We've got an integrator who equips one city's traffic police, and they want a humanoid robot officer for the crossings. It should walk out from the kerb, give the usual arm and hand signals, see the people around it and talk to those at the kerb. They write the signal routines; we deliver the robot dressed. The uniform is the force's: fluorescent jacket with reflective bands, white belt, dark trousers, black shoes, white open-face helmet with a clear visor. Plan on 50 a year.

Drivers have to see it over a car, so at least 1.6 m tall, but it must go through an 800 x 2000 mm depot door. Keep it under 75 kg dressed. It should walk at 4 km/h, run two hours on a charge and hold 3 kg in each hand at arm's length. Any arm must get out level and up above the head, and the hand must show a flat palm or a fist. Duty is in dry weather, up to 35 °C. The supply stays below 60 V DC. A bystander must be able to stop it without it dropping on them. The crew must switch it on, charge it and hang it on an ordinary patient hoist without undressing it.

We're a small precision machining firm with three-axis machines and two fitters. There's no money for moulds or dies at this number. I'd like the hardware to cost no more than €60,000 a robot, so watch how many different things we make and how often we turn a block over.

---

**Weight on one leg**

The door and the sightline leave an adult's outline. I put the hips at 830 mm, the knees at 450 and the ankles at 70, with the shoulder centres at 1,380 and 456 apart. I budget 66 kg dressed: about 10.7 kg for each leg, 5.1 kg for each arm with its hand, 3 kg for head and helmet, and the rest in pelvis and torso.

Walking sizes the legs. With the hips 280 apart, standing on one leg before the body shifts over the foot asks 44.6 × 9.81 × 0.14 + 10.7 × 9.81 × 0.28 = 91 N m of hip roll. I give that joint 90 N m rated and 180 peak, so standing still on one leg uses all of its rating. A knee bent 60° stands 190 mm ahead of the weight: 66 × 9.81 × 0.19 = 123 N m, against 130 rated and 380 peak. Leaning the upper body 30° over one hip asks about 45 × 9.81 × 0.3 × 0.5 = 66 N m of a hip pitch drive of the same size.

For the arms, the load sits 592 mm from the shoulder. Held level, 3 kg asks 17.4 N m, and the arm's own weight brings that to about 32, against 45 rated. Elbow and shoulder yaw see about 14 N m against 22, and wrist pitch about 6 against 7.8. Neck pitch needs about 2 N m of its 7.8. Waist and hip yaw carry no weight when upright; their 75 and 55 N m peaks are for turning.

**Twenty-nine joints, few kinds**

Six axes in each leg, seven in each arm, one in the waist and two in the neck make 29. One drive size for all would be simplest to make, but the bought gears, motor and bearing of the largest weigh 1.9 kg: 29 of them are 55 kg before any frame. A size for every axis would scatter our batches. I settle on six frames, from 55 to 130 mm across. The 88 frame alone serves seven joints, so we turn 350 a year.

All are built alike: a turned 7075 housing, a C45 output flange in a crossed roller bearing, and a hollow shaft carrying the rotor. Two driver boards cover all six frames. Motors and reducers are bought to our sizes, which costs lead time. Planetary gears serve the legs, waist, shoulder pitch and roll, and wrist yaw; 80:1 strain wave gears serve the remaining slim joints.

Cables go through the shafts, except at the ankle. Outside, they would need slack for a shoulder that turns ±170°, under a sleeve that slides over it. The bores are 12 mm in the large frames and 6 mm in the small, PTFE-coated, and the wires lie loose so that each twists by itself.

**Hip and ankle**

The hip pitch drive's 380 N m tries to tilt the hip roll bearing. Alone, that 8 mm wide ring would see 2 × 380 / 0.053 = 14 kN. So the hip bracket is a fork, with the roll flange behind and a 16 mm steel trunnion in a bush in front. They are 128 mm apart, and the load falls to 3.0 kN. The trunnion bends at 3,000 × 6.5 / 402 = 48 MPa. Hip yaw gets the 112 frame for its 50 × 80 × 13 bearing, which must take the same tilt, rather than for its torque: 2 × 380 / 0.065 = 11.7 kN, still to be checked against its static rating.

An ankle pitch drive in the ankle itself would be 88 mm across and some 75 long, just where the roll drive must lie. I move it to the calf and work the ankle through a push rod, with 36 mm arms at both ends. At 45° of travel the rod carries 55 / (0.036 × cos 45°) = 2.2 kN, or 45 MPa across its eyes. The price is a modest ankle: 55 N m balances the weight 85 mm ahead of the joint, and the rated 26 N m only 40 mm. Ankle roll, at 30 N m peak, holds it 46 mm sideways.

**Frames from plate and angle**

The cost aim and the three-axis machines decide the frames. Most links are milled from 7075 plate, or from angle leg by leg. The ankle yokes come from channel; only the hip brackets and thigh boxes are cut from blocks. The torso is two 5 mm walls and the pelvis two 6 mm walls, all laser-cut 6061, joined by milled cross plates. The hip plates have tenons in the pelvis walls, so the drive torque bears on metal: 380 / 0.138 = 2.75 kN on 12 × 4 mm beside the run-out holes, or 57 MPa.

Each finger has a self-locking screw actuator in the palm. A steel coupler bends the second joint with the first. At 105 N on a 7 mm crank, a finger gives 0.74 N m at the knuckle. The tip bends along with it, so that leaves about 6 N at the fingertip. The thumb has a second motor for its swing. Hand parts are printed nylon, with steel pins and links where the forces meet.

**Under the uniform**

The 29 covers are printed in PA12, 2 mm thick. Moulding would make them cheaper each, but needs tools that 50 robots can't pay for. They hold the cloth off the moving joints. Jacket and trousers go on with their zips open. The helmet is printed too: it is costume, not protection.

Everything the crew needs comes out through a window in the jacket's back: stop button, power button, charge socket, fan outlets and two M8 lifting eyes. The rear camera looks out there too, beside the power button. Waist handles of 22 mm steel tube let two people steady the robot. The battery is 39.6 V and 950 Wh; computer, both cameras, loudspeaker, face display and fans are bought.

**A stop that doesn't drop it**

Brakes look like the safe answer. But this robot balances actively, and one frozen in mid-stride is a statue on one foot. So the stop button first tells the computer to crouch, and two seconds later opens two switches in series, whatever the computer does. There are no brakes, and no hard end stops either; the controller ends each range. Without power nothing does, so stops that spare the cables must be added. The joints are then slack, so the crouch must end in a posture that rests without torque, still to be worked out.

**Building it**

Each drive is built and run in on the bench, then bolted in. The pelvis comes first, then the legs, torso, arms and head, with the cables laid as the links go on; the last covers and the clothes follow. A worn drive is exchanged whole. For a battery change, a flap peels off the jacket's back; behind it are four hatch screws and two in the battery's ears.

**Against the brief**

- Height: met, 1.80 m against at least 1.6, and about 1.81 with the visor up.
- Door: met, about 590 mm over the sleeves and 1.81 m high, against 800 × 2,000 mm.
- Mass: met on the budget of 66 kg against 75; to be confirmed on the scale.
- 4 km/h: to be tested. With 0.5 m steps and 45° of knee bend, the knee peaks near 315°/s, against 370. The step off the kerb isn't shown: we must ask the buyer its height.
- Two hours: to be tested with a new pack, missed with an aged one. 950 Wh / 450 W = 2.1 h, if the average holds. Aged to 80% the pack gives 1.7 h, so a larger one or a lower draw is needed.
- 3 kg in each hand: met within rated torque at shoulder, elbow and wrist; the fingers' grip is to be tested.
- Signals: met by joint range; the shoulder lifts 160° sideways, and the fingers curl 80° at the knuckle. Whether the sleeves follow freely is to be tested.
- Below 60 V: met at the battery; eleven cells reach about 46 V when full. Not shown on the drives' rails: braking or falling joints feed current back, and the model has no clamp for it yet.
- Stop: missed until the crouch can rest without torque; whether two seconds are enough for it is to be tested. If the battery itself fails, or the computer hangs, the robot collapses: missed in those cases too. A small reserve pack must then feed the crouch, and a second controller with its own inertial sensor run it; both cost weight and room, still to be worked out.
- Switching on and charging dressed: met, through the 172 × 129 mm window in the jacket's back.
- Uniform: met as drawn, with fluorescent jacket, reflective bands, white belt, navy trousers with yellow panels, black shoes, white open-face helmet and clear visor.
- Hoist: to be tested. Each eye takes 325 N, but across its shank, so the eye's reduced rating applies.
- 35 °C: to be tested. The large boards shed heat through gap pads into the housings, and four fans move the torso's air. The vents make this a dry-weather robot.
- Seeing people around it: met by the cameras' fields, though not all at once. The depth camera looks forward, and the neck turns it 80° each way. With the waist held for a signal, 360 − 2 × 80 = 200° lie beyond that, more than a depth camera's field. So a wide-angle camera looks out at the back. Its 160° leave (200 − 160) / 2 = 20° on each side, less than half of the depth camera's field. The head must turn to see the sides.
- Speech at the kerb: to be tested; 5 W is modest beside traffic.
- €60,000: not costed, nor are the two fitters' hours for 50 a year; both must be worked out before release. Shared frames, two driver boards, stock plate and angle, and printed covers serve it.

Release waits for these, which the model that follows still lacks:

- backup power and control
- a crouch that rests unpowered
- a voltage clamp for the drives
- hard end stops
- a larger battery or a lower draw

design.py (build123d, millimetres) builds the pieces and their assembly, and ends with product, the parts list, where each made piece names the folder of its shop programs. Part 1 of 6:

FILE: design.py
"""It faces -y; its left is +x."""
import math
from bisect import bisect
from collections import defaultdict
from dataclasses import dataclass
from functools import cache, wraps
from itertools import accumulate

from build123d import *


X, Y, UP = Vector(1, 0, 0), Vector(0, 1, 0), Vector(0, 0, 1)
CUT, KEEP = Mode.SUBTRACT, Mode.INTERSECT

# ---------------------------------------------------------------- sizes: the skeleton
HIP, HIP_TILT = Vector(140, 0, 830), 25  # the hip pitch axis slopes down outward
HIP_OUT, HIP_DROP, HIP_BACK = 46, 23, 57  # hip roll axis from the pitch flange, and its flange behind the hip
HIP_TO_YAW, THIGH, SHIN = 138, 380, 380
LEG_PLATE_X = 43  # knee flange and ankle fork, from the leg's middle
CALF, CALF_X, CRANK = 145, -36, 36  # ankle pitch drive below the knee, its flange, and both crank arms
SHIN_POSTS, KNEE_POSTS = (-215, -275), [(y, -85) for y in (-10, 10)]  # below the knee
HEEL = 31  # ankle roll flange behind the ankle
SOLE, FOOT_PLATE = 8, 8
WAIST_Z, NECK_Z = 987, 1456
SHOULDER = Vector(228, 0, 1380)
SWING, SPREAD, BEND = 6, 1.5, 14  # the arms as they hang: forward, outward, and at the elbow
SLEEVE_SWING, ARMHOLE = 13, 177

# ---------------------------------------------------------------- sizes: screws and fits
CLEAR = {2: 2.4, 2.5: 2.9, 3: 3.4, 4: 4.5, 5: 5.5, 6: 6.6, 8: 9}
HEAD_D = {2: 3.8, 2.5: 4.5, 3: 5.5, 4: 7, 5: 8.5, 6: 10, 8: 13}  # ISO 4762
KEY = {2: 1.5, 2.5: 2, 3: 2.5, 4: 3, 5: 4, 6: 5, 8: 6}
SINK = {2: 4.4, 2.5: 5, 3: 6, 4: 7.5, 5: 9.5, 6: 11, 8: 14}
PITCH = {2: 0.4, 2.5: 0.45, 3: 0.5, 4: 0.7, 5: 0.8, 6: 1, 8: 1.25}
EDGE_DEEP = {4: 10, 5: 14, 6: 14}  # tapped holes in a plate's edge: the tap's lead runs on past the screw
LENGTHS = (6, 8, 10, 12, 16, 20, 25, 30, 35, 40)
PRESS, PLAY = 0.01, 0.04  # on the shaft: a bearing's seat (k5 to m5), and a pilot
DOWEL_FIT, DOWEL_PLAY = 0.02, 0.03  # a dowel's seat is reamed so much under, and its mating hole so much over
SHIELD_PRESS, BOND = 0.09, 0.02  # a bearing shield in its housing; room for retaining compound round a bearing
PIN_POSITION = 0.03  # the zone in which a dowel hole's axis lies
BOARD = 1.6
TIE_MOUNT = (8, 3)  # side and height


# ---------------------------------------------------------------- sizes: the actuators
@dataclass(frozen=True)
class Rear:
    """What several frame sizes share: cable tube, encoder rings, driver board and cap. Diameters, but for the flats and what follows the pin."""
    name: str
    bore: float
    tube: float
    shaft: float
    flats: float
    motor_ring: float
    output_ring: float
    board: float
    screws: float
    pins: float
    pin: float
    room: float
    window: float
    inlet: float  # angles of the two sockets on the board
    onward: float
    wall: float  # of the rotor's cup, and of the bearing's boss that ends at its mouth


@dataclass(frozen=True)
class Frame:
    """One frame size. Depths count back from the output flange's face."""
    d: float
    ring: float  # reducer's outside; the bores for stator and rear shield are 1 and 2 larger
    nose: float  # pilot that holds the output bearing
    plate: float  # thickness of the link round the nose
    lip: float  # depth of the output bearing's front
    floor: float  # depth of the reducer's seat
    bearing: tuple  # crossed roller: bore, outside, width
    mount: tuple  # circle, thread and count of the housing's screws
    hub: tuple  # and of the flange's
    pilot: float
    gear: float  # reducer's length
    web: float  # bearing shields
    stack: float  # lamination stack
    turns: float  # end turns
    air: float  # stator's bore
    yoke: float  # rotor's bore
    ball: tuple  # rotor bearings: bore, outside, width
    rear: Rear
    dowel: tuple  # two pins between the flange's screws: diameter, length, and how far they stand out
    spigot: float  # behind the flange; it centres the reducer's output

    seat = property(lambda f: f.lip + f.bearing[2])
    tap = property(lambda f: f.hub[1] + 5.5)
    gear_end = property(lambda f: f.floor + f.gear)
    spline = property(lambda f: (f.seat + f.tap + 1, f.gear_end - 0.5))  # the reducer's input, from and to
    front_ball = property(lambda f: f.gear_end + 1 + f.ball[2])  # depth of the front rotor bearing's back
    iron = property(lambda f: max(f.gear_end + f.web + 0.5 + f.turns, f.front_ball + ROTOR_SHOULDER))
    cup = property(lambda f: min(f.iron + f.stack, f.rear_ball - f.ball[2] - 0.5))  # depth at which the rotor's seat ends
    shield = property(lambda f: f.iron + f.stack + f.turns + 0.5)
    board = property(lambda f: f.shield + f.web + ENCODER_ROOM)
    peg = property(lambda f: (f.mount[1], 14 if f.plate > 10 else 12))  # two pins between the housing's screws
    rear_ball = property(lambda f: f.shield + f.web - 1 - SPRING_ROOM)  # depth of the rear rotor bearing's back
    flange = property(lambda f: round(f.bearing[0] + 0.36 * (f.bearing[1] - f.bearing[0])))


ENCODER_ROOM, PILOT_HEIGHT, CAP_WALL, CAP_SCREW = 3, 2.5, 1.5, 2.5
SPIGOT_LONG, PEG_DEEP, DOWEL_SLOT, NIP, SPRING_ROOM, GUIDE_HIGH = 7, 5, 0.6, 0.03, 0.6, 3
HUB_SHORT = 0.15  # the flange's hub ends short of the inner ring, which may be 0.075 under its width
ROTOR_SHOULDER, ROTOR_WEB, ROTOR_PLAY = 1, 2.5, 0.03  # the magnets' stop, high and thick; the cup's floor; room for retaining compound
GAP_PAD = 4  # free; the board squeezes it by a quarter
CAP_ANGLES, PHASE_ANGLES = (90, 210, 330), (248, 270, 292)  # on the driver board
LARGE = Rear("large", bore=12, tube=14, shaft=20, flats=17.9, motor_ring=46, output_ring=19, board=80, screws=73, pins=62, pin=2.5, room=12, window=19,
             inlet=30, onward=150, wall=1.5)
SMALL = Rear("small", bore=6, tube=7.5, shaft=12, flats=10.9, motor_ring=28, output_ring=12, board=50, screws=43, pins=33, pin=1, room=8, window=19,
             inlet=40, onward=140, wall=1)
F130 = Frame(130, ring=123, nose=100, plate=12, lip=4, floor=18, bearing=(60, 90, 13), mount=(114, 6, 8), hub=(46, 8, 6), pilot=28,
             gear=26, web=3, stack=18, turns=5, air=92, yoke=78, ball=(20, 32, 7), rear=LARGE, dowel=(8, 32, 8), spigot=28)
F112 = Frame(112, ring=106, nose=87, plate=12, lip=3.5, floor=18, bearing=(50, 80, 13), mount=(98, 5, 8), hub=(38, 6, 6), pilot=24,
             gear=18, web=2, stack=7, turns=4, air=78, yoke=68, ball=(20, 27, 4), rear=LARGE, dowel=(5, 28, 6), spigot=24)
F90 = Frame(90, ring=84, nose=65, plate=10, lip=3, floor=13, bearing=(45, 61, 8), mount=(75, 4, 8), hub=(35, 5, 6), pilot=22,
            gear=20, web=2, stack=20, turns=4, air=60, yoke=50, ball=(20, 27, 4), rear=LARGE, dowel=(6, 26, 8), spigot=22)
F88 = Frame(88, ring=82, nose=65, plate=10, lip=3, floor=13, bearing=(45, 61, 8), mount=(75, 4, 6), hub=(35, 5, 6), pilot=22,
            gear=19, web=2, stack=12, turns=4, air=58, yoke=48, ball=(20, 27, 4), rear=LARGE, dowel=(5, 24, 7), spigot=22)
F65 = Frame(65, ring=60, nose=46, plate=8, lip=2.5, floor=11, bearing=(30, 42, 7), mount=(54, 3, 6), hub=(22, 4, 6), pilot=12,
            gear=17.5, web=2, stack=10, turns=3, air=41, yoke=32, ball=(12, 18, 4), rear=SMALL, dowel=(4, 18, 3), spigot=14)
F55 = Frame(55, ring=50, nose=36, plate=6, lip=2.5, floor=9, bearing=(20, 31, 5), mount=(44, 3, 6), hub=(15, 2.5, 6), pilot=9,
            gear=14, web=2, stack=7, turns=2.5, air=31, yoke=23, ball=(12, 18, 4), rear=SMALL, dowel=(2.5, 16, 3.5), spigot=10.5)
# Motors, hollow reducers, seals, ring magnets and the 30 mm roller bearing are bought to these sizes, not from stock
# The types: frame, kind of reducer, ratio
REDUCERS = {"P130 36": (F130, "planetary", 36), "P112 20": (F112, "planetary", 20), "P90 40": (F90, "planetary", 40), "P88 20": (F88, "planetary", 20),
            "P88 50": (F88, "planetary", 50), "P65 30": (F65, "planetary", 30), "S65 80": (F65, "strain wave", -80), "S55 80": (F55, "strain wave", -80)}
# Each axis: type, range from the standing zero, rated and peak N m, degrees a second. The controller ends each range; there are no stops
AXES = {"hip pitch": ("P130 36", (-150, 150), 130, 380, 370), "hip roll": ("P90 40", (-34, 90), 90, 180, 700),
        "hip yaw": ("P112 20", (-90, 40), 26, 55, 840), "knee": ("P130 36", (-5, 135), 130, 380, 370),
        "ankle pitch": ("P88 20", (-45, 45), 26, 55, 840), "ankle roll": ("P65 30", (-22, 22), 13, 30, 950),
        "waist yaw": ("P88 50", (-150, 150), 45, 75, 440), "shoulder pitch": ("P88 50", (-170, 170), 45, 75, 440),
        "shoulder roll": ("P88 50", (-30, 160), 45, 75, 440), "shoulder yaw": ("S65 80", (-105, 105), 22, 43, 360),
        "elbow": ("S65 80", (-88, 27), 22, 43, 360), "wrist yaw": ("P65 30", (-105, 105), 7.8, 17, 520),
        "wrist pitch": ("S55 80", (-35, 35), 7.8, 17, 520), "wrist roll": ("S55 80", (-55, 55), 7.8, 17, 520),
        "neck yaw": ("S55 80", (-80, 80), 7.8, 15, 180), "neck pitch": ("S55 80", (-30, 30), 7.8, 15, 180)}


# ---------------------------------------------------------------- sizes: the links
@dataclass(frozen=True)
class Bracket:
    """A link cut from angle. Leg A lies on z = 0 and takes the parent's flange at x = a; leg B stands on x = 0 and holds the next actuator at z = b."""
    parent: Frame
    child: Frame
    a: float
    b: float
    thick: float  # of leg A
    root: tuple  # y from and to, at the corner
    inside: bool = False  # the flange lies on leg A's inner face
    offset: float = 0  # y of the next actuator
    window: tuple = ()  # cable and tie window: from, to, width; in leg A if inside, else in leg B
    cover_screws: tuple = ()  # how far each pair lies from the corner, on that same leg
    end: float = 0  # radius of leg A round the flange, where that is more than the flange needs
    sunk: float = 0  # depth of the counterbores for the flange's screws
    spine: float = 0  # thickness of leg B up to the actuator, where that is more than its ring's
    fillet: float = 0  # in the corner, and where the spine ends

    spine_end = property(lambda b: b.b - b.child.d / 2 - b.fillet)

    def cover_seats(self):
        return [Vector(u, s * COVER_SCREW_Y, 0) if self.inside else Vector(0, s * COVER_SCREW_Y, u) for u in self.cover_screws for s in (-1, 1)]


SHOULDER_BRACKET = Bracket(F88, F88, 34, 64, 10, (-27, 27))
YAW_BRACKET = Bracket(F88, F65, 122, 49, 14, (-27, 27), inside=True, window=(46, 72, 16), cover_screws=(84,), end=27, sunk=6, fillet=2)
UPPER_ARM = Bracket(F65, F65, 34, 112, 13, (-25, 25), cover_screws=(43, 57), end=20, spine=15, fillet=4)
ELBOW_BRACKET = Bracket(F65, F65, 101, 47, 12, (-24, 24), inside=True, window=(46, 68, 16), cover_screws=(16,), end=22, fillet=2)
FOREARM = Bracket(F65, F55, 28, 95, 10, (-21, 21), spine=12, fillet=2)
WRIST_BRACKET = Bracket(F55, F55, 28, 37, 8, (24, 57), inside=True, offset=57, end=15)
NECK_BRACKET = Bracket(F55, F55, 28, 101, 6, (-19, 19), window=(50, 68, 14), cover_screws=(22, 42))
COVER_SCREW_Y, COVER_FLOOR, COVER_HOLE = 13, 3, 3.9
TIE_LEDGE = 13  # a window goes on so far as a shallow seat for the tie mount
HIP_BRACKET_T, HIP_FILLET, TRUNNION, TRUNNION_BUSH = 14, 4, 16, 18
CHEEK_T, CHEEK_SCREWS, CHEEK_DOWELS = {1: 20, -1: 12}, {1: (-32, -11, 11, 32), -1: (-16, 16)}, (-21.5, 21.5)  # the hip yoke's rear (1) and front cheek
CHEEK_TAP = 18  # depth of the cheeks' tapped holes
THIGH_BOX, THIGH_HEAD_T, THIGH_END, THIGH_RIM, THIGH_WALL = (168, 82, 62), 14, 8, 12, 3  # long, wide, deep; its top, bottom, rims and walls
THIGH_LAP, THIGH_DOWELS = ([(y, -HIP_TO_YAW - z) for y in (-35, 35) for z in rows] for rows in ((10, 60, 110, 160), (85,)))
FORK_T, YOKE_CHEEK, POST_D, ANKLE_PIN, ROD_T, CRANK_T, ROD_GAP = 8, 9, 18, 10, 8, 8, 1.4
PIN_SEAT, BUSH_D, BUSH_PRESS, PIN_HEAD, CLIP = ANKLE_PIN - DOWEL_FIT, 12, 0.04, (12, 1), (9.6, 1.1)  # the groove is that of DIN 471
TOE, TOE_T, TOE_SCREWS, BRIDGE_T = -36.5, 8, [(0, y) for y in (-52, -65)], 10  # the foot's second bearing, before the ankle roll actuator
BRIDGE_Y = TOE - TOE_T - 1.2 - BRIDGE_T / 2
FOOT_BRACKET_T, FOOT_SCREWS = 10, [(x, y) for x in (-19, 19) for y in (49, 64)]
HAND_DROP, HAND_BRACKET_T, HAND_SCREWS = 38, 5, [(x, y) for x in (-9, 9) for y in (-12, 12)]  # 4 x M3 on a 30 circle
HEAD_SHELF, HEAD_FRAME_T, CAMERA_Y = 72, 5, -58
PELVIS_Y, PELVIS_T, TOP_PLATE_T, HIP_LUGS, TOP_LUGS, HIP_TENON = 66, 6, 12, (-37, 37), (-42, 0, 42), 36
TORSO_Y, TORSO_T, BASE_LUGS, SHOULDER_LUGS, NECK_LUGS, SHELF_LUGS = 46, 5, (-52, -38, 38, 52), (-30, 30), (-40, 40), (-60, 60)
SHELF_T, SHELVES = 8, (1077, 1275)
BATTERY, BATTERY_EARS, CHARGE_PORT, BATTERY_SOCKET, HOLD_PORT = (140, 105, 180), 82, (-40, 1245), (22, 24), -11
POWER_BOARD, POWER_HOLES, SPACER = (140, 80), [(x, y) for x in (-65, 0, 65) for y in (-27, 27)], 6
POWER_SOCKETS = {"J2": (-24, 33), "J3": (52, 12), "J4": (-61, 12), "J5": (52, -10), "J6": (36, -31), "J7": (-48, -31), "J8": (-62, -10),
                 "J9": (6, -35), "J10": (-29, -33), "J11": (44, 33), "J12": (-42, 33), "J13": (-17, -35)}
COMPUTER, COMPUTER_Z, COMPUTER_HOLES = (130, 110, 42), 1215, [(x, z) for x in (-72, 72) for z in (-40, 40)]
PORTS = {"supply": ("JST VH 2", -27, 1, (8.2, 8.8, 7)), "buses": ("JST PH 8", 13, 1, (18, 4.8, 4.5)), "camera": ("JST GH 4", -45, 1, (6.5, 4.5, 3)),
         "safety": ("JST PH 6", -10, 1, (14, 4.8, 4.5)), "hold": ("JST PH 3", 29, 1, (8, 4.8, 4.5)),
         "rear camera": ("JST GH 4", 48, 1, (6.5, 4.5, 3)),
         "left fan": ("JST PH 2", 10, -1, (6, 4.8, 4.5)), "right fan": ("JST PH 2", -10, -1, (6, 4.8, 4.5)),
         "Loudspeaker": ("JST PH 2", -35, -1, (6, 4.8, 4.5)), "Inertial sensor": ("JST GH 4", 40, -1, (6.5, 4.5, 3))}  # plug, x, top or bottom, socket
PORT_Y, FINS = -63, (24, 5, 3.5, 20)  # the grooves between the computer's fins: count, pitch, width, depth
HOOD_WALL, HOOD_PAD, HOOD_FANS, HOOD_SCREWS = 2, 7, [(x, -59) for x in (22, -22)], [(x, z) for x in (-86, 86) for z in (-35, 35)]  # from the computer's middle
SPEAKER_AT, IMU_AT, FAN_AT, EYE_AT = (-35, 1112), (40, 1112), (60, 1382), (66, 1426)
CONSOLE, CONSOLE_Z, CONSOLE_WALL, CONSOLE_SCREWS = (76, 76, 80), 1372, 3.5, [(x, z) for x in (-33, 33) for z in (-33, 33)]
# x, z, head's diameter and height, depth behind the panel's face
BUTTONS = {"Stop button": (-13, 1386, 29, 20.6, 28), "Power button": (15, 1355, 18, 2, 24), "Charge socket": (19, 1386, 19, 6, 18),
           "Rear camera": (-15, 1355, 20, 6, 22)}
BUTTON_GUARD = (22, 28, 7)  # the collar round the power button: bore, outside, height
HATCH, HATCH_SCREWS = (95, 1080, 1325), [(x, z) for x in (-84, 84) for z in (1096, 1306)]  # half width, from and to
BACK_WINDOW, BACK_FLAP = (86, 1331, 1460), 112  # in the jacket, over console, vents and lifting eyes; half of the flap over the hatch
CHEST_SCREWS = [(s * x, z) for s in (-1, 1) for x, z in ((62, 1052), (120, 1335))]
PELVIS_SCREWS = [(s * x, z) for s in (-1, 1) for x, z in ((60, 860), (62, 950))]

# ---------------------------------------------------------------- sizes: the hand (the left; its back is +x, its thumb -y)
# Rows as for the skin: palm and back together; the thumb's two links and a fingertip, about their end joints
HAND = ((-82, -11, 17, -41, 41, 3.6), (-74, -14, 20.5, -42.5, 42.5, 3.2), (-52, -15.5, 22.5, -43, 43, 2.9), (-30, -15, 22, -42, 42, 2.8),
        (-14, -14.5, 20, -35.5, 35.5, 2.7), (0, -13.5, 16, -22, 22, 2.7))
THUMB = ((-5, -3, 4, -8.8, 8.8, 4), (3, -6.5, 10, -9.6, 9.6, 4), (18, -7, 16.6, -10, 10, 3.1), (45, -7.5, 17, -10.6, 10.6, 2.8),
         (65, -10, 17, -10.3, 10.3, 3.1), (74, -14, 14, -9.8, 9.8, 3.8), (79, -11.5, 6, -9, 9, 3.8))
THUMB_TIP = ((-46, -1.5, 2, -2.6, 2.6, 2), (-42, -4.2, 4.6, -5.8, 5.8, 2.2), (-27, -6.3, 7, -8, 8, 2.5), (-9, -6, 8, -8.6, 8.6, 3))
FINGERTIP = ((-44, -6, -2.5, -2.4, 2.4, 2), (-40, -7.6, 0.8, -5.2, 5.2, 2.2), (-26, -7, 4.6, -6.6, 6.6, 2.5), (-8.5, -6.5, 6.5, -7, 7, 3))
PALM, LID_SEAT, HAND_WALL = (80, 82), 9.5, 1.5  # width across the knuckles, and length
KNUCKLE, FINGERS = (-5, -89.5), {"index": -28.5, "middle": -9.5, "ring": 9.5, "little": 28.5}
FINGER_W, FINGER_GAP, PHALANX, CURL = 14, 7.2, 42, 80
LEVER, ANCHOR, TIP_PIN = 8, (-5, 4), (4.6, 3.9)  # the push rod's line and the coupler's two pins, from their joints
CRANK_X, DRAG, DRAG_T, ROD_EYE = 7, 9, 1.5, 2.8  # the crank pin at both ends of its swing; the drag link and its plates; width of the rod's eye
PUSH = CRANK_X * math.tan(math.radians(CURL / 2))  # half of the stroke
CYLINDER, CYLINDER_GAP = (12, 44), 18  # finger actuator's case, and its front from the joint
THUMB_AXIS, THUMB_SERVO, THUMB_ROOT, THUMB_SWING = (-13.5, -34), (12, 24), (-11.5, -10.5), 115
THUMB_SLANT, THUMB_CURL = 13, (40, 45)  # as it rests: its lean from the fingers; the bend of its end joint, and the most that this can be
THUMB_HINGE, THUMB_ANCHOR, THUMB_PIN, THUMB_ARM = (-9, 74), (-1.5, 73), (-4.3, -1.8), 11.6  # root joint and the coupler's pins, from the end joint
THUMB_EYE, THUMB_PIVOT = (-53.4, -49.4), (-60, -43)  # the thumb's lower eye; underside of its lug, and of the servo's boss
HORN, HORN_Z, HORN_T, HORN_BORE = ((0, 0, 4), (0, -5, 2.5)), -14, 5, (4.04, 1.52)  # the bore and its flat suit a 4 mm D shaft
HAND_BOARD, HAND_BOARD_AT, HAND_BOARD_HOLES = (68, 44), (9.5, 0, -52), [(-19, -17), (19, -17)]
LID_SCREWS = [(-19, -78), (19, -78), (21, -10), (-21, -10)]
HAND_SOCKETS = {"J2": -28.5, "J3": -19, "J4": -9.5, "J5": 9.5, "J6": 19, "J7": 28.5}

# ---------------------------------------------------------------- sizes: the skin
# Rows: height, x from, x to, y from, y to, fullness (2 is an ellipse).
JACKET = ((987, -117, 117, -100, 102, 2.6), (1035, -117, 117, -100, 102, 2.6), (1075, -125, 125, -110, 113, 2.6), (1165, -141, 141, -128, 130, 2.7),
          (1230, -169, 169, -134, 138, 2.8), (1290, -177, 177, -134, 142, 2.9), (1340, -186, 186, -125, 140, 3), (1390, -189, 189, -105, 127, 3.1),
          (1422, -186, 186, -90, 111, 3.1), (1443, -170, 170, -82, 96, 2.8), (1457, -130, 130, -80, 85, 2.4), (1467, -94, 94, -79, 79, 2.1),
          (1478, -77, 77, -79, 75, 2))
SLEEVE = ((-515, -39, 66, -60, 48, 2.1), (-440, -42, 66, -53, 58, 2.1), (-340, -45, 66, -43, 72, 2.2), (-240, -45, 64, -34, 85, 2.3),
          (-150, -45, 60, -42, 78, 2.4), (-85, -46, 58, -53, 72, 2.6), (-40, -58, 56, -61, 66, 2.9), (5, -68, 54, -62, 62, 3.2),
          (30, -70, 52.5, -59, 60, 3.3), (44, -68, 50, -52, 54, 3.3), (54, -64, 42, -40, 43, 3.2), (60, -58, 30, -28, 31, 3))  # about the shoulder, along the line to the cuff
TROUSERS = ((610, 44, 223, -108, 103, 2.35, 132), (720, 33, 221.3, -105, 115, 2.35, 124), (770, 28, 220.6, -103.8, 120.4, 2.35, 120),
            (802, -4, 220, -103, 123.9, 2.35, 118), (832, -120, 219.6, -102, 127, 2.35, 115), (876, -180, 219, -101, 132, 2.35, 112),
            (898, -180, 208, -100.5, 127, 2.4, 98), (920, -170, 187, -100, 117, 2.5, 74), (945, -150, 158, -100, 106, 2.6, 36),
            (966, -131.5, 131.5, -99.7, 101.7, 2.6, 0))  # the last number is the x of the widest line
LEG = ((48, 78, 199, -69, 58, 2.9), (130, 76, 201, -75, 61, 2.8), (215, 75, 204, -82, 63, 2.65), (310, 73, 209, -87, 70, 2.6),
       (410, 69, 212, -90, 77, 2.6), (490, 64, 214, -93, 84, 2.5), (620, 48, 218, -105, 100, 2.4),
       (720, 38, 220, -105, 105, 2.4))  # as tight as cloth could lie on the leg's covers; the trousers hang clear of it
PELVIS = ((830, -132, 132, -87, 87, 4.4), (875, -160, 160, -90, 91, 4.4), (915, -160, 160, -92, 93, 4.2), (945, -142, 142, -94, 95, 3.1),
          (966, -128.6, 128.6, -97.7, 99.7, 2.6), (985, -117, 117, -99, 101, 2.6))
SHOE = ((0, -55, 55, -189, 89, 2.5), (22, -55, 55, -188, 88, 2.5), (38, -54, 54, -181, 81, 2.65), (53, -50.5, 50.5, -160, 67, 2.9),
        (68, -39, 39, -122, 49, 2.7), (80, -24, 24, -86, 30, 2.4), (86, -10, 10, -58, 10, 2.2))  # the last, about the ankle
HEAD = ((1498, -36, 36, -88, -10, 2.2), (1514, -54, 54, -99, 30, 2.4), (1548, -66, 66, -106, 62, 2.6), (1600, -72, 72, -110, 80, 2.8),
        (1670, -73, 73, -109, 86, 2.8), (1712, -64, 64, -95, 74, 2.6), (1738, -44, 44, -66, 48, 2.3), (1750, -12, 12, -24, 8, 2))
HELMET = ((1535, -107, 107, -128, 84, 2.3), (1572, -118, 118, -145, 110, 2.3), (1625, -124, 124, -157, 132, 2.3), (1680, -123, 123, -160, 134, 2.25),
          (1728, -112, 112, -149, 121, 2.2), (1752, -100, 100, -135, 109, 2.2), (1769, -87, 87, -120, 102, 2.2), (1780, -75, 75, -106, 104, 2.2),
          (1788, -62, 62, -90, 88, 2.15), (1798, -40, 40, -62, 46, 2.1), (1804, -10, 10, -23, 1, 2))  # behind, the crown runs out in a ducktail
VISOR = ((1545, -121, 121, -186, 130, 2.2), (1585, -127, 127, -189, 138, 2.2), (1632, -131, 131, -185, 142, 2.25), (1680, -130, 130, -175, 142, 2.25),
         (1730, -119, 119, -157, 134, 2.25))
PARTING = {JACKET: (0, 0), TROUSERS: (0,), LEG: (None, 0), PELVIS: (0, 0), SLEEVE: (6, None), SHOE: (0, -28), HELMET: (0, -12)}  # x and y of the widest lines
CLOTH, COVER = 1, 2  # thickness of the uniform, and of the covers under it
ALLOWANCE, TUCK = 10, (20, 50)  # a panel goes on under its neighbour; it sinks by its thickness between these distances from the seam
SEAM, STITCH = 2 * CLOTH, 0.3  # the covers of torso and arms lie so deep; the thread draws a stiff badge so far into the cloth
FLY, ZIP, THROAT = 4, 9, 6  # halves of the trousers' fly, of the jacket's zip, and of the slit that it closes
PLEAT, PLEAT_BORE, ARMPIT = 3 * CLOTH, 94, 1280  # the fold of the armhole's gusset, and its lower edge
VENT_D, VENTS = 20, [(y, z) for y, rows in ((24, 4), (48, 3)) for z in range(1048, 1048 + 24 * rows, 24)]  # in the covers, behind the flanks' mesh
WAIST_RIB, NECK_HOLE = (7, 15), (112, 74)  # the torso covers' rib between handles and vents, thick and high; half axes of their opening
HIP_GUARD, KNEE_CAP = 155, 168  # diameters about the hip yaw axis and the knee
KNEE_SEAM, THIGH_SEAM, HIP_SEAM, HIP_TOP, ELBOW_SEAM, SHOULDER_SEAM = 611, 765, 876, 936, -170, -22
CALF_RELIEF = (82, -180, 96)  # in the shin covers: y and z from the knee, and diameter
HIP_INSET = 214  # the trouser tops end at this x, under the hip panels
LEATHER, VAMP, MUDGUARD = 2, (-60.5, 37), (-46, 58)  # the vamp's rear and lower edges; the mudguard's rear and upper edges
QUARTER, COUNTER = 44, (34, 62)  # the quarter's height under the ankle; the counter's front and upper edges
ELBOW_SCOOP = {1: (138, 19), -1: (215, -26)}  # the covers' edges before and behind the elbow, in degrees
SEAT, SEAT_Y, SEAT_EDGE = ((0, 49), (-22, 42)), 145, 12  # the pocket over the hip roll actuator and its cable: its round ends, from the hip; its back
BELT_W, BELT_TOP, BUCKLE = 44, 1035, (56, 52, 7)
BELT_EDGE = ((1, 990), (18, 992), (38, 1005), (56, 1021), (72, 1023), (90, 1022), (108, 1023), (124, 1021), (142, 1004), (162, 991), (180, 988))
EYELET, EYELETS = (22, 13), ((147, 1022), (213, 1022))  # flange and barrel; degrees from the belt's buckle, and height
HANDLE_D, HANDLE_WALL, HANDLE_R, HANDLE_X, HANDLE_Z, HANDLE_SCREWS = 22, 2, 44, (14, 157), 1009, (32, 60)
COLLAR_T, STUD, STUDS = 2, (18, 5), ((22, 1453), (338, 1453))  # cap and post; degrees from the throat, and height
COLLAR_FOOT = ((1, 1422), (20, 1430), (45, 1453), (70, 1465), (90, 1469), (120, 1465), (150, 1462), (180, 1461))
COLLAR_TOP = ((6, 1482), (25, 1484), (55, 1491), (90, 1501), (135, 1510), (180, 1513))
CREST, CREST_AT, BADGE_T = ((0, -20), (13, -18), (21, -11), (34, -8), (34, 13), (14, 13), (8, 16), (0, 21)), (-82, 0, 1365), 2  # a shield with wings
BUTTON_D, EPAULETTE_BUTTONS = 14, ((108, -24, 1400), (126, -24, 1400))
VISOR_PIVOT, VISOR_X, VISOR_LIFT, VISOR_STOP = (-28, 1672), 128, 60, 15


# ---------------------------------------------------------------- sculpted bodies
def even(rows):
    """Closer rows, on curves that pass through the given ones and never overshoot them."""
    steps = [math.hypot(b[0] - a[0], max(abs(v - u) for u, v in zip(a[1:5], b[1:5]))) ** 0.5 for a, b in zip(rows, rows[1:])]
    rates = [[(v - u) / h for u, v in zip(a, b)] for a, b, h in zip(rows, rows[1:], steps)]
    slopes = [rates[0], *([2 * p * q / (p + q) if p * q > 0 else 0 for p, q in zip(a, b)] for a, b in zip(rates, rates[1:])), rates[-1]]
    run, out, count = [0, *accumulate(steps)], [], 2 * len(rows) + 4
    for i in range(count):
        k = min(bisect(run, s := run[-1] * i / (count - 1)), len(steps)) - 1
        t, h = (s - run[k]) / steps[k], steps[k]
        out.append([(1 + 2 * t) * (1 - t) ** 2 * a + t * (1 - t) ** 2 * h * p + t * t * (3 - 2 * t) * b + t * t * (t - 1) * h * q
                    for a, b, p, q in zip(rows[k], rows[k + 1], slopes[k], slopes[k + 1])])
    return out


def girth(z, x0, x1, y0, y1, n, mid_x=None, mid_y=None, count=32):
    """Points round one row. The widest lines lie on mid_x and mid_y, where the halves part."""
    x, y, points = (x0 + x1) / 2 if mid_x is None else mid_x, (y0 + y1) / 2 if mid_y is None else mid_y, []
    for k in range(count):
        c, s = math.cos(turn := (k + 3.5) * math.tau / count), math.sin(turn)
        r = (abs(c) ** n + abs(s) ** n) ** (-1 / n)
        points.append(Vector(x + r * c * (x1 - x if c > 0 else x - x0), y + r * s * (y1 - y if s > 0 else y - y0), z))
    return points


def tucked(p, seams):
    """How far cloth sinks at this point to pass under its neighbours. A seam: axis, the way to the neighbour, place, and depth."""
    near, far = TUCK
    return sum(deep * min(max((far - sense * (at - tuple(p)[axis])) / (far - near), 0), 1) for axis, sense, at, deep in seams)


@cache
def body(rows, depth=0, closed=False, seams=()):
    """The solid whose face lies this deep under the skin of these rows; closed, its top sinks as well."""
    grid, wires = [girth(*row, *PARTING.get(rows, ())) for row in even(rows)], []
    for i, ring in enumerate(grid):
        below, above, points = grid[max(i - 1, 0)], grid[min(i + 1, len(grid) - 1)], []
        for k, p in enumerate(ring):
            out = (ring[(k + 1) % len(ring)] - ring[k - 1]).cross(above[k] - below[k]).normalized()
            level = Vector(out.X, out.Y, 0)
            if ring is above and closed:
                out, seams = level + UP, ()
            elif ring is above or ring is below:
                out = level / level.length ** 2
            points.append(p - out * (depth + tucked(p, seams)))
        wires.append(Wire([Edge.make_spline(points, periodic=True, parameters=list(range(len(ring) + 1)))]))
    return Solid.make_loft(wires)


@cache
def layer(rows, outer, inner, closed=False, seams=()):
    """The wall between two depths under the skin, open below, and above too unless closed."""
    (side, foot, top), (lining, floor, roof) = (body(rows, depth, closed, seams).faces() for depth in (outer, inner))
    ends = [top, roof] if closed else [Face(top.outer_wire(), [roof.outer_wire()])]
    return Solid(Shell([side, lining, Face(foot.outer_wire(), [floor.outer_wire()]), *ends])).fix()


# ---------------------------------------------------------------- features that many pieces share
def slab(x0, x1, y0, y1, z0, z1, mode=Mode.ADD):
    with Locations(((x0 + x1) / 2, (y0 + y1) / 2, (z0 + z1) / 2)):
        Box(abs(x1 - x0), abs(y1 - y0), abs(z1 - z0), mode=mode)


def bosses(points, way, d, length, mode=Mode.ADD):
    with Locations(*[Plane(p, z_dir=way) for p in points]):
        Cylinder(d / 2, length, align=(Align.CENTER, Align.CENTER, Align.MIN), mode=mode)


def holes(points, way, d, depth):
    bosses(points, way, d, depth, CUT)


def dowel_seats(points, way, d, depth):
    """Blind holes, reamed for a press fit; they end in the drill's point."""
    holes(points, way, d - DOWEL_FIT, depth)
    with Locations(*[Plane(Vector(p) + way * depth, z_dir=way) for p in points]):
        Cone((d - DOWEL_FIT) / 2, 0, 0.3 * (d - 0.2), align=(Align.CENTER, Align.CENTER, Align.MIN), mode=CUT)


def polar(d, angles, z=0):
    return [Vector(d / 2 * math.cos(math.radians(a)), d / 2 * math.sin(math.radians(a)), z) for a in angles]


def circle_of(pattern, z=0):
    """The places of a ring of screws; none lies on the x axis, where the cable passes."""
    d, _, count = pattern
    return polar(d, [(k + 0.5) * 360 / count for k in range(count)], z)


def dowels_of(pattern, z=0):
    return polar(pattern[0], (0, 180), z)


def point(at, *p):
    return Plane(at).from_local_coords(Vector(*p))


def way(at, v):
    return point(at, v) - point(at, 0, 0, 0)


def outline(plane, *corners):
    """A sketch drawn anticlockwise round corners (u, v) and round ends (u, v, radius); a hollow's radius is negative."""
    discs, tangents = [(Vector(c[0], c[1]), c[2] if len(c) > 2 else 0) for c in corners], []
    for (p, r), (q, s) in zip(discs, discs[1:] + discs[:1]):
        turn = math.atan2(q.Y - p.Y, q.X - p.X) - math.acos((r - s) / (q - p).length)
        out = Vector(math.cos(turn), math.sin(turn))
        tangents.append((p + out * r, q + out * s))
    with BuildSketch(plane) as sketch:
        with BuildLine():
            for (start, end), (onward, _) in zip(tangents, tangents[1:] + tangents[:1]):
                Line(start, end)
                if (onward - end).length > 1e-6:
                    TangentArc(end, onward, tangent=end - start)
        make_face()
    return sketch.sketch


def rounded(plane, corners, radius):
    """A polygon with all its corners rounded."""
    with BuildSketch(plane) as sketch:
        Polygon(*corners, align=None)
        if radius:
            fillet(sketch.vertices(), radius)
    return sketch.sketch


def oblong(plane, u0, u1, v0, v1, radius):
    return rounded(plane, [(u0, v0), (u1, v0), (u1, v1), (u0, v1)], radius)


def symmetric(half):
    return [*half, *[(-u, v) for u, v in half[::-1] if u]]


def chamfered(profile):
    """A turned profile's corners (radius, z); a third number chamfers that corner."""
    points = []
    for before, corner, after in zip([profile[-1], *profile], profile, [*profile[1:], profile[0]]):
        here = Vector(*corner[:2])
        points += [here + (Vector(*p[:2]) - here).normalized() * corner[2] for p in (before, after)] if len(corner) > 2 else [here]
    return [(p.X, p.Y) for p in points]


def turned(profile):
    revolve(rounded(Plane.XZ, chamfered(profile), 0), Axis.Z)


def hub_holes(face, f, thick):
    """Pilot bore, screw holes and dowel holes for an output flange that lies on this plane."""
    holes([face.origin], face.z_dir, f.pilot, thick)
    holes([face.from_local_coords(p) for p in circle_of(f.hub)], face.z_dir, CLEAR[f.hub[1]], thick)
    holes([face.from_local_coords(p) for p in dowels_of(f.hub)], face.z_dir, f.dowel[0] + DOWEL_PLAY, thick)


def ring_holes(face, f):
    """Bore, screw holes and dowel holes for an actuator's nose; the plane is the link's front, and points into it."""
    places, m = [face.from_local_coords(p) for p in circle_of(f.mount)], f.mount[1]
    holes([face.origin], face.z_dir, f.nose, f.plate)
    holes(places, face.z_dir, CLEAR[m], f.plate)
    holes(places, face.z_dir, SINK[m], m + 0.3)
    holes([face.from_local_coords(p) for p in dowels_of(f.mount)], face.z_dir, m + DOWEL_PLAY, f.plate)


def handed(plane=Plane.YZ):
    """For a piece that is modelled on the left, and mirrored for the right. Its maker takes the side as a last argument."""
    def both_hands(model):
        left, own = cache(model), model.__code__.co_argcount
        return wraps(model)(lambda *args: left(*args[:own]).mirror(plane) if args[own:] == (-1,) else left(*args[:own]))
    return both_hands


def whole(half):
    """A symmetric piece, from its left half."""
    faces = [face for face in half.faces() if max(v.X for v in face.vertices()) > 0.01]
    return Solid(Shell([*faces, *(face.mirror(Plane.YZ) for face in faces)])).fix().clean()


def make_ring(bore, outside, z0, z1):
    with BuildPart() as part:
        turned([(bore / 2, z0), (outside / 2, z0), (outside / 2, z1), (bore / 2, z1)])
    return part.part


def make_screw(m, length):
    with BuildPart() as part:
        turned([(0, -length), (m / 2, -length, 0.12 * m), (m / 2, 0), (HEAD_D[m] / 2, 0), (HEAD_D[m] / 2, m), (0, m)])
        with BuildSketch(Plane.XY.offset(m)):
            RegularPolygon(KEY[m] / 2, 6, major_radius=False)
        extrude(amount=-0.55 * m, mode=CUT)
    return part.part


def make_tapping_screw():
    with BuildPart() as part:
        turned([(0, -6.5), (0.2, -6.5), (1.1, -4.7), (1.1, 0), (2.1, 0), (2.1, 1), (1.4, 1.8), (0, 1.8)])
    return part.part


def make_tie_mount():
    side, high = TIE_MOUNT
    with BuildPart() as part:
        extrude(oblong(Plane.XY, -side / 2, side / 2, -side / 2, side / 2, 1), 0.8)
        slab(-3, 3, -1.5, 1.5, 0, high)
        slab(-1.7, 1.7, -2, 2, 0.8, high - 0.9, CUT)
    return part.part


def make_pin(d, length):
    """Those that sit in nylon have a raised knurl there, which is left plain"""
    with BuildPart() as part:
        turned([(0, 0), (d / 2, 0, d / 10), (d / 2, length, d / 10), (0, length)])
    return part.part


# ---------------------------------------------------------------- the actuator: flange face on z = 0, the can below it
def housing_profile(f):
    nose, shoulder, seal, seat = (f.nose - PLAY) / 2, -1 - f.plate, f.bearing[1] / 2 - 1.5, (f.bearing[1] + BOND) / 2
    return [(seal, -1, 0.3), (nose, -1, 0.5), (nose, shoulder), (f.d / 2, shoulder, 0.5), (f.d / 2, -f.board, 0.3), (f.ring / 2 + 1, -f.board, 0.4),
            (f.ring / 2 + 1, -f.shield), (f.ring / 2 + 0.5, -f.shield), (f.ring / 2 + 0.5, -f.iron), (f.ring / 2, -f.iron), (f.ring / 2, -f.floor),
            (seat, -f.floor, 0.4), (seat, -f.lip), (seal, -f.lip)]


def make_housing(f):
    with BuildPart() as part:
        turned(housing_profile(f))
        holes(circle_of(f.mount, -f.floor), UP, CLEAR[f.mount[1]], f.floor)
        holes(dowels_of(f.mount, -f.floor), UP, f.peg[0] - DOWEL_FIT, f.floor)
    return part.part


def flange_profile(f):
    pilot, hub, spigot, seat, end = (f.pilot - PLAY) / 2, (f.bearing[0] + PRESS) / 2, (f.spigot - BOND) / 2, f.rear.tube / 2, -f.seat - SPIGOT_LONG
    return [(f.rear.bore / 2, PILOT_HEIGHT, 0.6), (pilot, PILOT_HEIGHT, 0.4), (pilot, 0), (f.flange / 2, 0, 0.3), (f.flange / 2, -f.lip), (hub, -f.lip),
            (hub, HUB_SHORT - f.seat, 0.3), (spigot, HUB_SHORT - f.seat), (spigot, end, 0.3), (seat, end, 0.3), (seat, -1), (f.rear.bore / 2, -1)]


def make_output_flange(f):
    """The link's screws clamp the output bearing's inner ring between its shoulder and the reducer's output."""
    with BuildPart() as part:
        turned(flange_profile(f))
        holes(circle_of(f.hub), -UP, CLEAR[f.hub[1]], f.seat)
        holes(dowels_of(f.hub), -UP, f.dowel[0] - DOWEL_FIT, f.seat)
    return part.part


def shaft_profile(f, to_grind=0):
    seat, cup = (f.rear.shaft + PRESS) / 2 + to_grind, (f.yoke - ROTOR_PLAY) / 2 + to_grind
    bore, collar, stop = f.rear.tube / 2 + 0.5, cup_hollow(f)[0] / 2, f.yoke / 2 + ROTOR_SHOULDER
    front, back, second = -f.spline[0], -f.board + 1, f.ball[2] - f.rear_ball
    return [(bore, front), (seat, front, 0.4), (seat, -f.front_ball), (stop, -f.front_ball), (stop, -f.iron), (cup, -f.iron), (cup, -f.cup, 0.4),
            (collar, -f.cup), (collar, second), (seat, second), (seat, back, 0.4), (bore, back)]


def cup_hollow(f):
    """The ring of air in the rotor's cup: its two diameters, its floor and its mouth."""
    return f.rear.shaft + 1.8, f.yoke - 2 * f.rear.wall, ROTOR_WEB - f.cup, -f.front_ball


def make_rotor_shaft(f):
    """The magnet ring is bonded on its cup, against the shoulder. Two flats drive the reducer."""
    with BuildPart() as part:
        turned(shaft_profile(f))
        add(make_ring(*cup_hollow(f)), mode=CUT)
        for s in (-1, 1):
            slab(-f.d, f.d, s * f.rear.flats / 2, s * f.d, -f.spline[1], 0, CUT)
    return part.part


def front_shield_profile(f):
    z, seat, rim = -f.gear_end, (f.ball[1] + BOND) / 2, (f.ring + SHIELD_PRESS) / 2
    return [(seat - 1, z), (rim, z, 0.4), (rim, z - f.web), (seat + f.rear.wall, z - f.web), (seat + f.rear.wall, -f.front_ball), (seat, -f.front_ball, 0.3),
            (seat, z - 1), (seat - 1, z - 1)]


def make_front_shield(f):
    with BuildPart() as part:
        turned(front_shield_profile(f))
    return part.part


def rear_shield_profile(f):
    z, seat, rim, recess = -f.shield - f.web, (f.ball[1] + BOND) / 2, (f.ring + 2 + SHIELD_PRESS) / 2, f.rear.screws / 2 - 2.5
    return [(seat, f.ball[2] - f.rear_ball, 0.3), (seat + 1.5, f.ball[2] - f.rear_ball), (seat + 1.5, -f.shield), (rim, -f.shield, 0.2), (rim, -f.board, 0.2),
            (recess, -f.board), (recess, z), (seat - 1, z), (seat - 1, z + 1), (seat, z + 1)]


def make_rear_shield(f):
    """Carries and cools the driver board. The rear rotor bearing slides in it, against a wave washer."""
    with BuildPart() as part:
        turned(rear_shield_profile(f))
        holes(polar(f.rear.screws, [-a for a in CAP_ANGLES], -f.board), UP, CAP_SCREW, f.web + ENCODER_ROOM)
        holes(polar(f.rear.pins, [-a for a in PHASE_ANGLES], -f.shield), -UP, f.rear.pin + 2, f.web)
    return part.part


def make_cable_tube(f):
    """Ground, and pressed into the flange: it guards the cable from the rotor, and carries the output encoder's ring."""
    return make_ring(f.rear.bore, f.rear.tube + 2 * PRESS, -f.board - 2, -1)


def make_wave_washer(ball):
    """1.5 high when free. It is drawn flat, and a little into the outer ring that it presses"""
    return make_ring(ball[1] - 3, ball[1] - 0.2, -SPRING_ROOM, 0.2)


def make_thermal_pad():
    """Lies between the bridge's copper and the rear shield, outside the motor's encoder ring. It is drawn free, into the shield that it presses."""
    with BuildPart() as part:
        add(make_ring(LARGE.motor_ring + 3, LARGE.screws - 6, -GAP_PAD, 0))
        slab(-24, 24, -LARGE.board, -10, -GAP_PAD, 0, KEEP)
        holes(polar(LARGE.pins, PHASE_ANGLES), -UP, LARGE.pin + 0.5, GAP_PAD)
    return part.part


def make_cable_guide(rear):
    """Stands on the board over the turning tube's end. The cable is tied to its bar, and bends over its round lip."""
    foot, lip = rear.output_ring / 2 + 1, rear.bore / 2 + 0.5
    with BuildPart() as part:
        revolve(outline(Plane.XZ, (foot, 0), (foot + 1, 0), (foot + 1, GUIDE_HIGH), (foot - 1, GUIDE_HIGH), (lip, 1.6, 0.7), (foot - 2, 1.8), (foot, 1.8)), Axis.Z)
        for s in (-1, 1):
            extrude(oblong(Plane.XY.rotated((0, 0, rear.onward)), foot - 3.1, foot - 0.3, s * 2 - 0.9, s * 2 + 0.9, 0), GUIDE_HIGH, UP, mode=CUT)
    return part.part


def make_stator(f):
    """Frameless stator; a bus ring on its rear end turns carries the three phase pins."""
    bore, iron, copper, back = f.air / 2, f.ring / 2 + 0.5 - PLAY / 2, f.ring / 2 - 2, -f.iron - f.stack
    bus = min(bore, f.rear.pins / 2 - 2)
    with BuildPart() as part:
        turned([(bore, -f.iron + f.turns, 1), (copper, -f.iron + f.turns, 1), (copper, -f.iron), (iron, -f.iron), (iron, back), (copper, back),
                (copper, back - f.turns), (bus, back - f.turns), (bus, back - f.turns + 1), (bore, back - f.turns + 1.5)])
        bosses(polar(f.rear.pins, [-a for a in PHASE_ANGLES], back - f.turns), -UP, f.rear.pin, f.web + ENCODER_ROOM + BOARD + 1.5)
    return part.part


def make_rotor(f):
    with BuildPart() as part:
        turned([(f.yoke / 2, -f.iron - f.stack), (f.air / 2 - 0.5, -f.iron - f.stack), (f.air / 2 - 0.5, -f.iron), (f.yoke / 2, -f.iron, 0.3)])
    return part.part


def dowel_slots(pattern, z, d, depth):
    """Short radial slots in a reducer's hardened members: the dowels take the torque, and leave the centring to the register."""
    with BuildSketch(Plane.XY.offset(z)) as slots:
        with Locations(*dowels_of(pattern)):
            SlotCenterToCenter(DOWEL_SLOT, d + DOWEL_PLAY)
    extrude(slots.sketch, depth, -UP, mode=CUT)


def make_reducer_ring(f):
    """The fixed member. The link's screws pass through the housing into it. Its spigot, ground to suit the output bearing, clamps the outer ring."""
    inner, spigot = f.mount[0] / 2 - f.mount[1], f.bearing[1] / 2 - 0.2
    with BuildPart() as part:
        turned([(spigot - 2, NIP - f.seat), (spigot, NIP - f.seat), (spigot, -f.floor), (f.ring / 2 - PLAY / 2, -f.floor, 0.5),
                (f.ring / 2 - PLAY / 2, -f.gear_end), (inner, -f.gear_end), (inner, -f.floor - 2), (spigot - 2, -f.floor - 2)])
        holes(circle_of(f.mount, -f.floor), -UP, f.mount[1], f.gear)
        dowel_slots(f.mount, -f.floor, f.peg[0], PEG_DEEP)
    return part.part


def input_d(f, kind):
    return f.rear.shaft + 7 if kind == "planetary" else f.mount[0] - 2 * f.mount[1] - 4


def make_reducer_output(f, kind):
    """Output gear with the planets and their carrier, or flexspline. The next link's screws pass through the flange into it."""
    rim, room, bore = f.mount[0] / 2 - f.mount[1] - 0.5, input_d(f, kind) / 2 + 0.5, f.spigot / 2
    with BuildPart() as part:
        turned([(bore, -f.seat, 0.3), (f.flange / 2, -f.seat), (f.flange / 2, -f.floor - 3), (rim, -f.floor - 3), (rim, -f.gear_end + 1),
                (room, -f.gear_end + 1), (room, -f.seat - f.tap), (bore, -f.seat - f.tap)])
        holes(circle_of(f.hub, -f.seat), -UP, f.hub[1], f.tap)
        dowel_slots(f.hub, -f.seat, f.dowel[0], f.tap)
    return part.part


def make_reducer_input(f, kind):
    """Sun gear or wave generator."""
    front, back = f.spline
    with BuildPart() as part:
        with BuildSketch(Plane.XY.offset(-back)):
            Circle(input_d(f, kind) / 2)
            with BuildSketch(mode=CUT):
                Circle((f.rear.shaft + PLAY) / 2)
                Rectangle(f.d, round(f.rear.flats), mode=KEEP)
        extrude(amount=back - front)
    return part.part


def make_output_bearing(f, outer):
    bore, outside, _ = f.bearing
    return make_ring(*((f.flange + 1.4, outside) if outer else (bore, f.flange + 1)), -f.seat, -f.lip)


def make_output_seal(f):
    return make_ring(f.flange, f.bearing[1] - 3, -f.lip + 0.3, -1)


def make_ball_bearing(sizes, outer):
    """The row of balls is drawn as a rib on the inner ring, which runs in the outer ring's groove"""
    bore, outside, width = sizes
    land = bore / 2 + 0.16 * (outside - bore) + 0.2 * outer
    race = [(land, 0), (land, width / 2 - 1), (land + 1, width / 2), (land, width / 2 + 1), (land, width)]
    with BuildPart() as part:
        turned([(outside / 2, 0), (outside / 2, width), *race[::-1]] if outer else [(bore / 2, width), (bore / 2, 0), *race])
    return part.part


def make_encoder_ring(rear, output):
    """The output's ring has two poles. The motor's has as many as the rotor, on the rim of a steel disc, where the other's field has died away."""
    return make_ring(rear.tube + PLAY, rear.output_ring, 0, 2.5) if output else make_ring(rear.shaft + 2 * PLAY, rear.motor_ring, 0, 1.2)


def make_driver_board(rear):
    with BuildPart() as part:
        with BuildSketch():
            Circle(rear.board / 2)
            Circle(rear.output_ring / 2 + 1, mode=CUT)
        extrude(amount=BOARD)
        holes(polar(rear.screws, CAP_ANGLES), UP, 2.7, BOARD)
        holes(polar(rear.pins, PHASE_ANGLES), UP, rear.pin + 0.2, BOARD)
    return part.part


def make_cap(rear):
    """Stands on the driver board. The inlet plug passes its side; the onward plug is reached through the slot in its top."""
    top, r = rear.room + CAP_WALL, rear.board / 2 + 0.4
    with BuildPart() as part:
        turned([(r, -1.2), (r + CAP_WALL, -1.2), (r + CAP_WALL, top, 1), (0, top), (0, rear.room), (r, rear.room)])
        bosses(polar(rear.screws, CAP_ANGLES) + polar(rear.screws + 2, CAP_ANGLES), UP, 7, rear.room)
        if rear is LARGE:  # this foot holds the board down on its gap pad
            bosses(polar(rear.board - 2, PHASE_ANGLES[1:2]), UP, 5, rear.room)
        holes(polar(rear.screws, CAP_ANGLES), UP, CLEAR[CAP_SCREW], top)
        holes(polar(rear.screws, CAP_ANGLES, 4), UP, SINK[CAP_SCREW], top)
        extrude(oblong(Plane.XY.rotated((0, 0, rear.inlet)), r - 6, r + 3, -rear.window / 2, rear.window / 2, 0), top, both=True, mode=CUT)
        slot = outline(Plane.XY.rotated((0, 0, rear.onward)), (0, 0, rear.window / 2 + 1), (r - 14, 0, rear.window / 2))
        extrude(slot, top, mode=CUT)
    return part.part


# ---------------------------------------------------------------- arm and neck links
LEG_B = Plane((0, 0, 0), x_dir=UP, z_dir=X)  # a bracket's upright leg: u runs up it, v along -y


def leg(plane, corner, root, *ends):
    """A bracket's leg: as wide as its root across the corner, then out to its round ends."""
    return outline(plane, (0, root[0]), (corner + 1, root[0]), *ends, (corner + 1, root[1]), (0, root[1]))


def bracket_section(b):
    """The bracket from its side; its hollow corners are rounded."""
    ring, long, high = b.child.plate, b.a + b.parent.d / 2, b.b + b.child.d
    hollows = [(b.spine, b.thick), (ring, b.spine_end)] if b.spine else [(ring, b.thick)]
    inner = [hollows[0], (b.spine, b.spine_end), hollows[1]] if b.spine else hollows
    with BuildSketch(Plane.XZ) as sketch:
        Polygon((0, 0), (long, 0), (long, b.thick), *inner, (ring, high), (0, high), align=None)
        fillet([v for v in sketch.vertices() if (round(v.X, 2), round(v.Y, 2)) in hollows], b.fillet)
    return sketch.sketch

@handed(Plane.XZ)
def make_bracket(b):
    f, g = b.parent, b.child
    foot = leg(Plane.XY, (b.spine or g.plate) + b.fillet, b.root, (b.a, 0, b.end or f.flange / 2 + 1))
    upright = leg(LEG_B, b.thick + b.fillet, (-b.root[1], -b.root[0]), (b.b, -b.offset, g.d / 2))
    with BuildPart() as part:
        extrude(foot, b.thick + b.fillet, UP)
        extrude(upright, b.spine or g.plate, X)
        if b.fillet:
            extrude(bracket_section(b), g.d, both=True, mode=KEEP)
        hub_holes(hub := Plane((b.a, 0, 0), X, UP), f, b.thick)
        ring_holes(Plane((0, b.offset, b.b), UP, X), g)
        if b.sunk:
            holes([hub.from_local_coords(p) for p in circle_of(f.hub)], UP, SINK[f.hub[1]], b.sunk)
        if b.window:
            start, end, wide = b.window
            window = lambda to: outline(Plane.XY if b.inside else LEG_B, (start + wide / 2, 0, wide / 2), (to - wide / 2, 0, wide / 2))
            extrude(window(end), b.thick if b.inside else g.plate, mode=CUT)
            if b.inside:
                extrude(window(end + TIE_LEDGE), TIE_MOUNT[1], mode=CUT)
        if b.cover_screws:
            holes(b.cover_seats(), UP if b.inside else X, 3, b.thick if b.inside else b.spine or g.plate)
    return part.part


def make_hand_bracket():
    middle, t = WRIST_BRACKET.a + 1 + HAND_BRACKET_T, HAND_BRACKET_T
    with BuildPart() as part:
        extrude(leg(Plane.XY, t, (-15, 15), (HAND_DROP, 0, 13)), t, UP)
        extrude(leg(LEG_B, t, (-15, 15), (middle + 12, -9, 6), (middle + 12, 9, 6)), t, X)
        hub_holes(Plane((HAND_DROP, 0, 0), X, UP), F55, t)
        holes([(0, x, middle + y) for x, y in HAND_SCREWS], X, CLEAR[3], t)
        holes([(0, 0, middle)], X, 12, t)  # the hand's cable passes both legs
        holes([(10.5, 0, 0)], UP, 10, t)
    return part.part


HEAD_SCREWS = [(y, 48) for y in (-20, 20)]


def make_head_frame():
    """Stands on the neck pitch flange; its shelf carries camera and display."""
    middle, t = NECK_BRACKET.a + 1 + HEAD_FRAME_T, HEAD_FRAME_T
    with BuildPart() as part:
        extrude(leg(Plane.XY, t, (-42, 42), (HEAD_SHELF, 0, 14)), t, UP)
        extrude(leg(LEG_B, t, (-42, 42), (middle - 20, -62, 8), (middle + 22, -62, 8), (middle + 22, 20, 8)), t, X)
        hub_holes(Plane((HEAD_SHELF, 0, 0), X, UP), F55, t)
        holes([(HEAD_SHELF - z - dz, y, 0) for y, z in HEAD_SCREWS for dz in (0, 10)], UP, 3, t)
        holes([(HEAD_SHELF - 38, 0, 0)], UP, 12, t)
        holes([(0, -CAMERA_Y, middle + s * 22.5) for s in (-1, 1)], X, CLEAR[3], t)  # the camera's two M3 holes, 45 apart
    return part.part


# ---------------------------------------------------------------- pelvis and legs
HIP_AXIS = Vector(math.cos(math.radians(HIP_TILT)), 0, -math.sin(math.radians(HIP_TILT)))
HIP_DOWN = Y.cross(HIP_AXIS)
HIP_FLANGE = HIP - HIP_AXIS * HIP_OUT - HIP_DOWN * HIP_DROP
RUN_OUT, HIP_RUN_OUTS = 4, [Vector(u * HIP_TENON / 2, v * PELVIS_Y) for u in (-1, 1) for v in (-1, 1)]
HIP_PLATE_SCREWS = [HIP_FLANGE - HIP_AXIS * (1 + F130.plate / 2) + HIP_DOWN * w for w in HIP_LUGS]
PELVIS_BOLTS = [*[(s * p.X, p.Z) for s in (-1, 1) for p in HIP_PLATE_SCREWS], *[(x, WAIST_Z - TOP_PLATE_T / 2) for x in TOP_LUGS]]


def edge_holes(lugs, half, z, m):
    """Tapped holes in a cross plate's front and rear edges."""
    for s in (-1, 1):
        holes([(x, s * half, z) for x in lugs], Y * -s, m, EDGE_DEEP[m])


def make_hip_plate(run_outs=HIP_RUN_OUTS):
    """A tenon at each end passes the drive's torque into the pelvis plates. A hole at each side of its root lets the cutter run out."""
    with BuildPart() as part:
        extrude(rounded(Plane.XY, symmetric([(44, -PELVIS_Y), (65, -26), (65, 26), (44, PELVIS_Y)]), 4), F130.plate)
        slab(-HIP_TENON / 2, HIP_TENON / 2, -PELVIS_Y - PELVIS_T, PELVIS_Y + PELVIS_T, 0, F130.plate)
        for corner in run_outs:
            holes([corner], UP, RUN_OUT, F130.plate)
        ring_holes(Plane.XY, F130)
        edge_holes(HIP_LUGS, PELVIS_Y, F130.plate / 2, 6)
    return part.part


def make_pelvis_top():
    with BuildPart() as part:
        extrude(oblong(Plane.XY, -50, 50, -PELVIS_Y, PELVIS_Y, 3), TOP_PLATE_T)
        for s in (-1, 1):
            extrude(outline(Plane.XY, (-26, s * 37, 9), (26, s * 37, 9)), TOP_PLATE_T, mode=CUT)
        hub_holes(Plane.XY, F88, TOP_PLATE_T)
        edge_holes(TOP_LUGS, PELVIS_Y, TOP_PLATE_T / 2, 6)
    return part.part


def make_pelvis_plate():
    """Front and rear wall of the pelvis; y is the height above the floor."""
    low, high = (HIP_FLANGE - HIP_AXIS * 1.5 + HIP_DOWN * w for w in (43.5, -45))
    with BuildPart() as part:
        extrude(rounded(Plane.XY, symmetric([(30, 850), (68, 834), (low.X, low.Z), (high.X, high.Z), (54, WAIST_Z)]), 5), PELVIS_T)
        extrude(oblong(Plane.XY, -42, 42, 880, 955, 15), PELVIS_T, mode=CUT)
        notch = [HIP_FLANGE - HIP_AXIS * u + HIP_DOWN * v * (HIP_TENON + 0.1) / 2 for u, v in ((0, -1), (0, 1), (F130.plate + 1.05, 1), (F130.plate + 1.05, -1))]
        for s in (-1, 1):
            extrude(rounded(Plane.XY, [(s * p.X, p.Z) for p in notch], 0), PELVIS_T, UP, mode=CUT)
        holes(PELVIS_BOLTS, UP, CLEAR[6], PELVIS_T)
        holes(PELVIS_SCREWS, UP, 3, PELVIS_T)
    return part.part
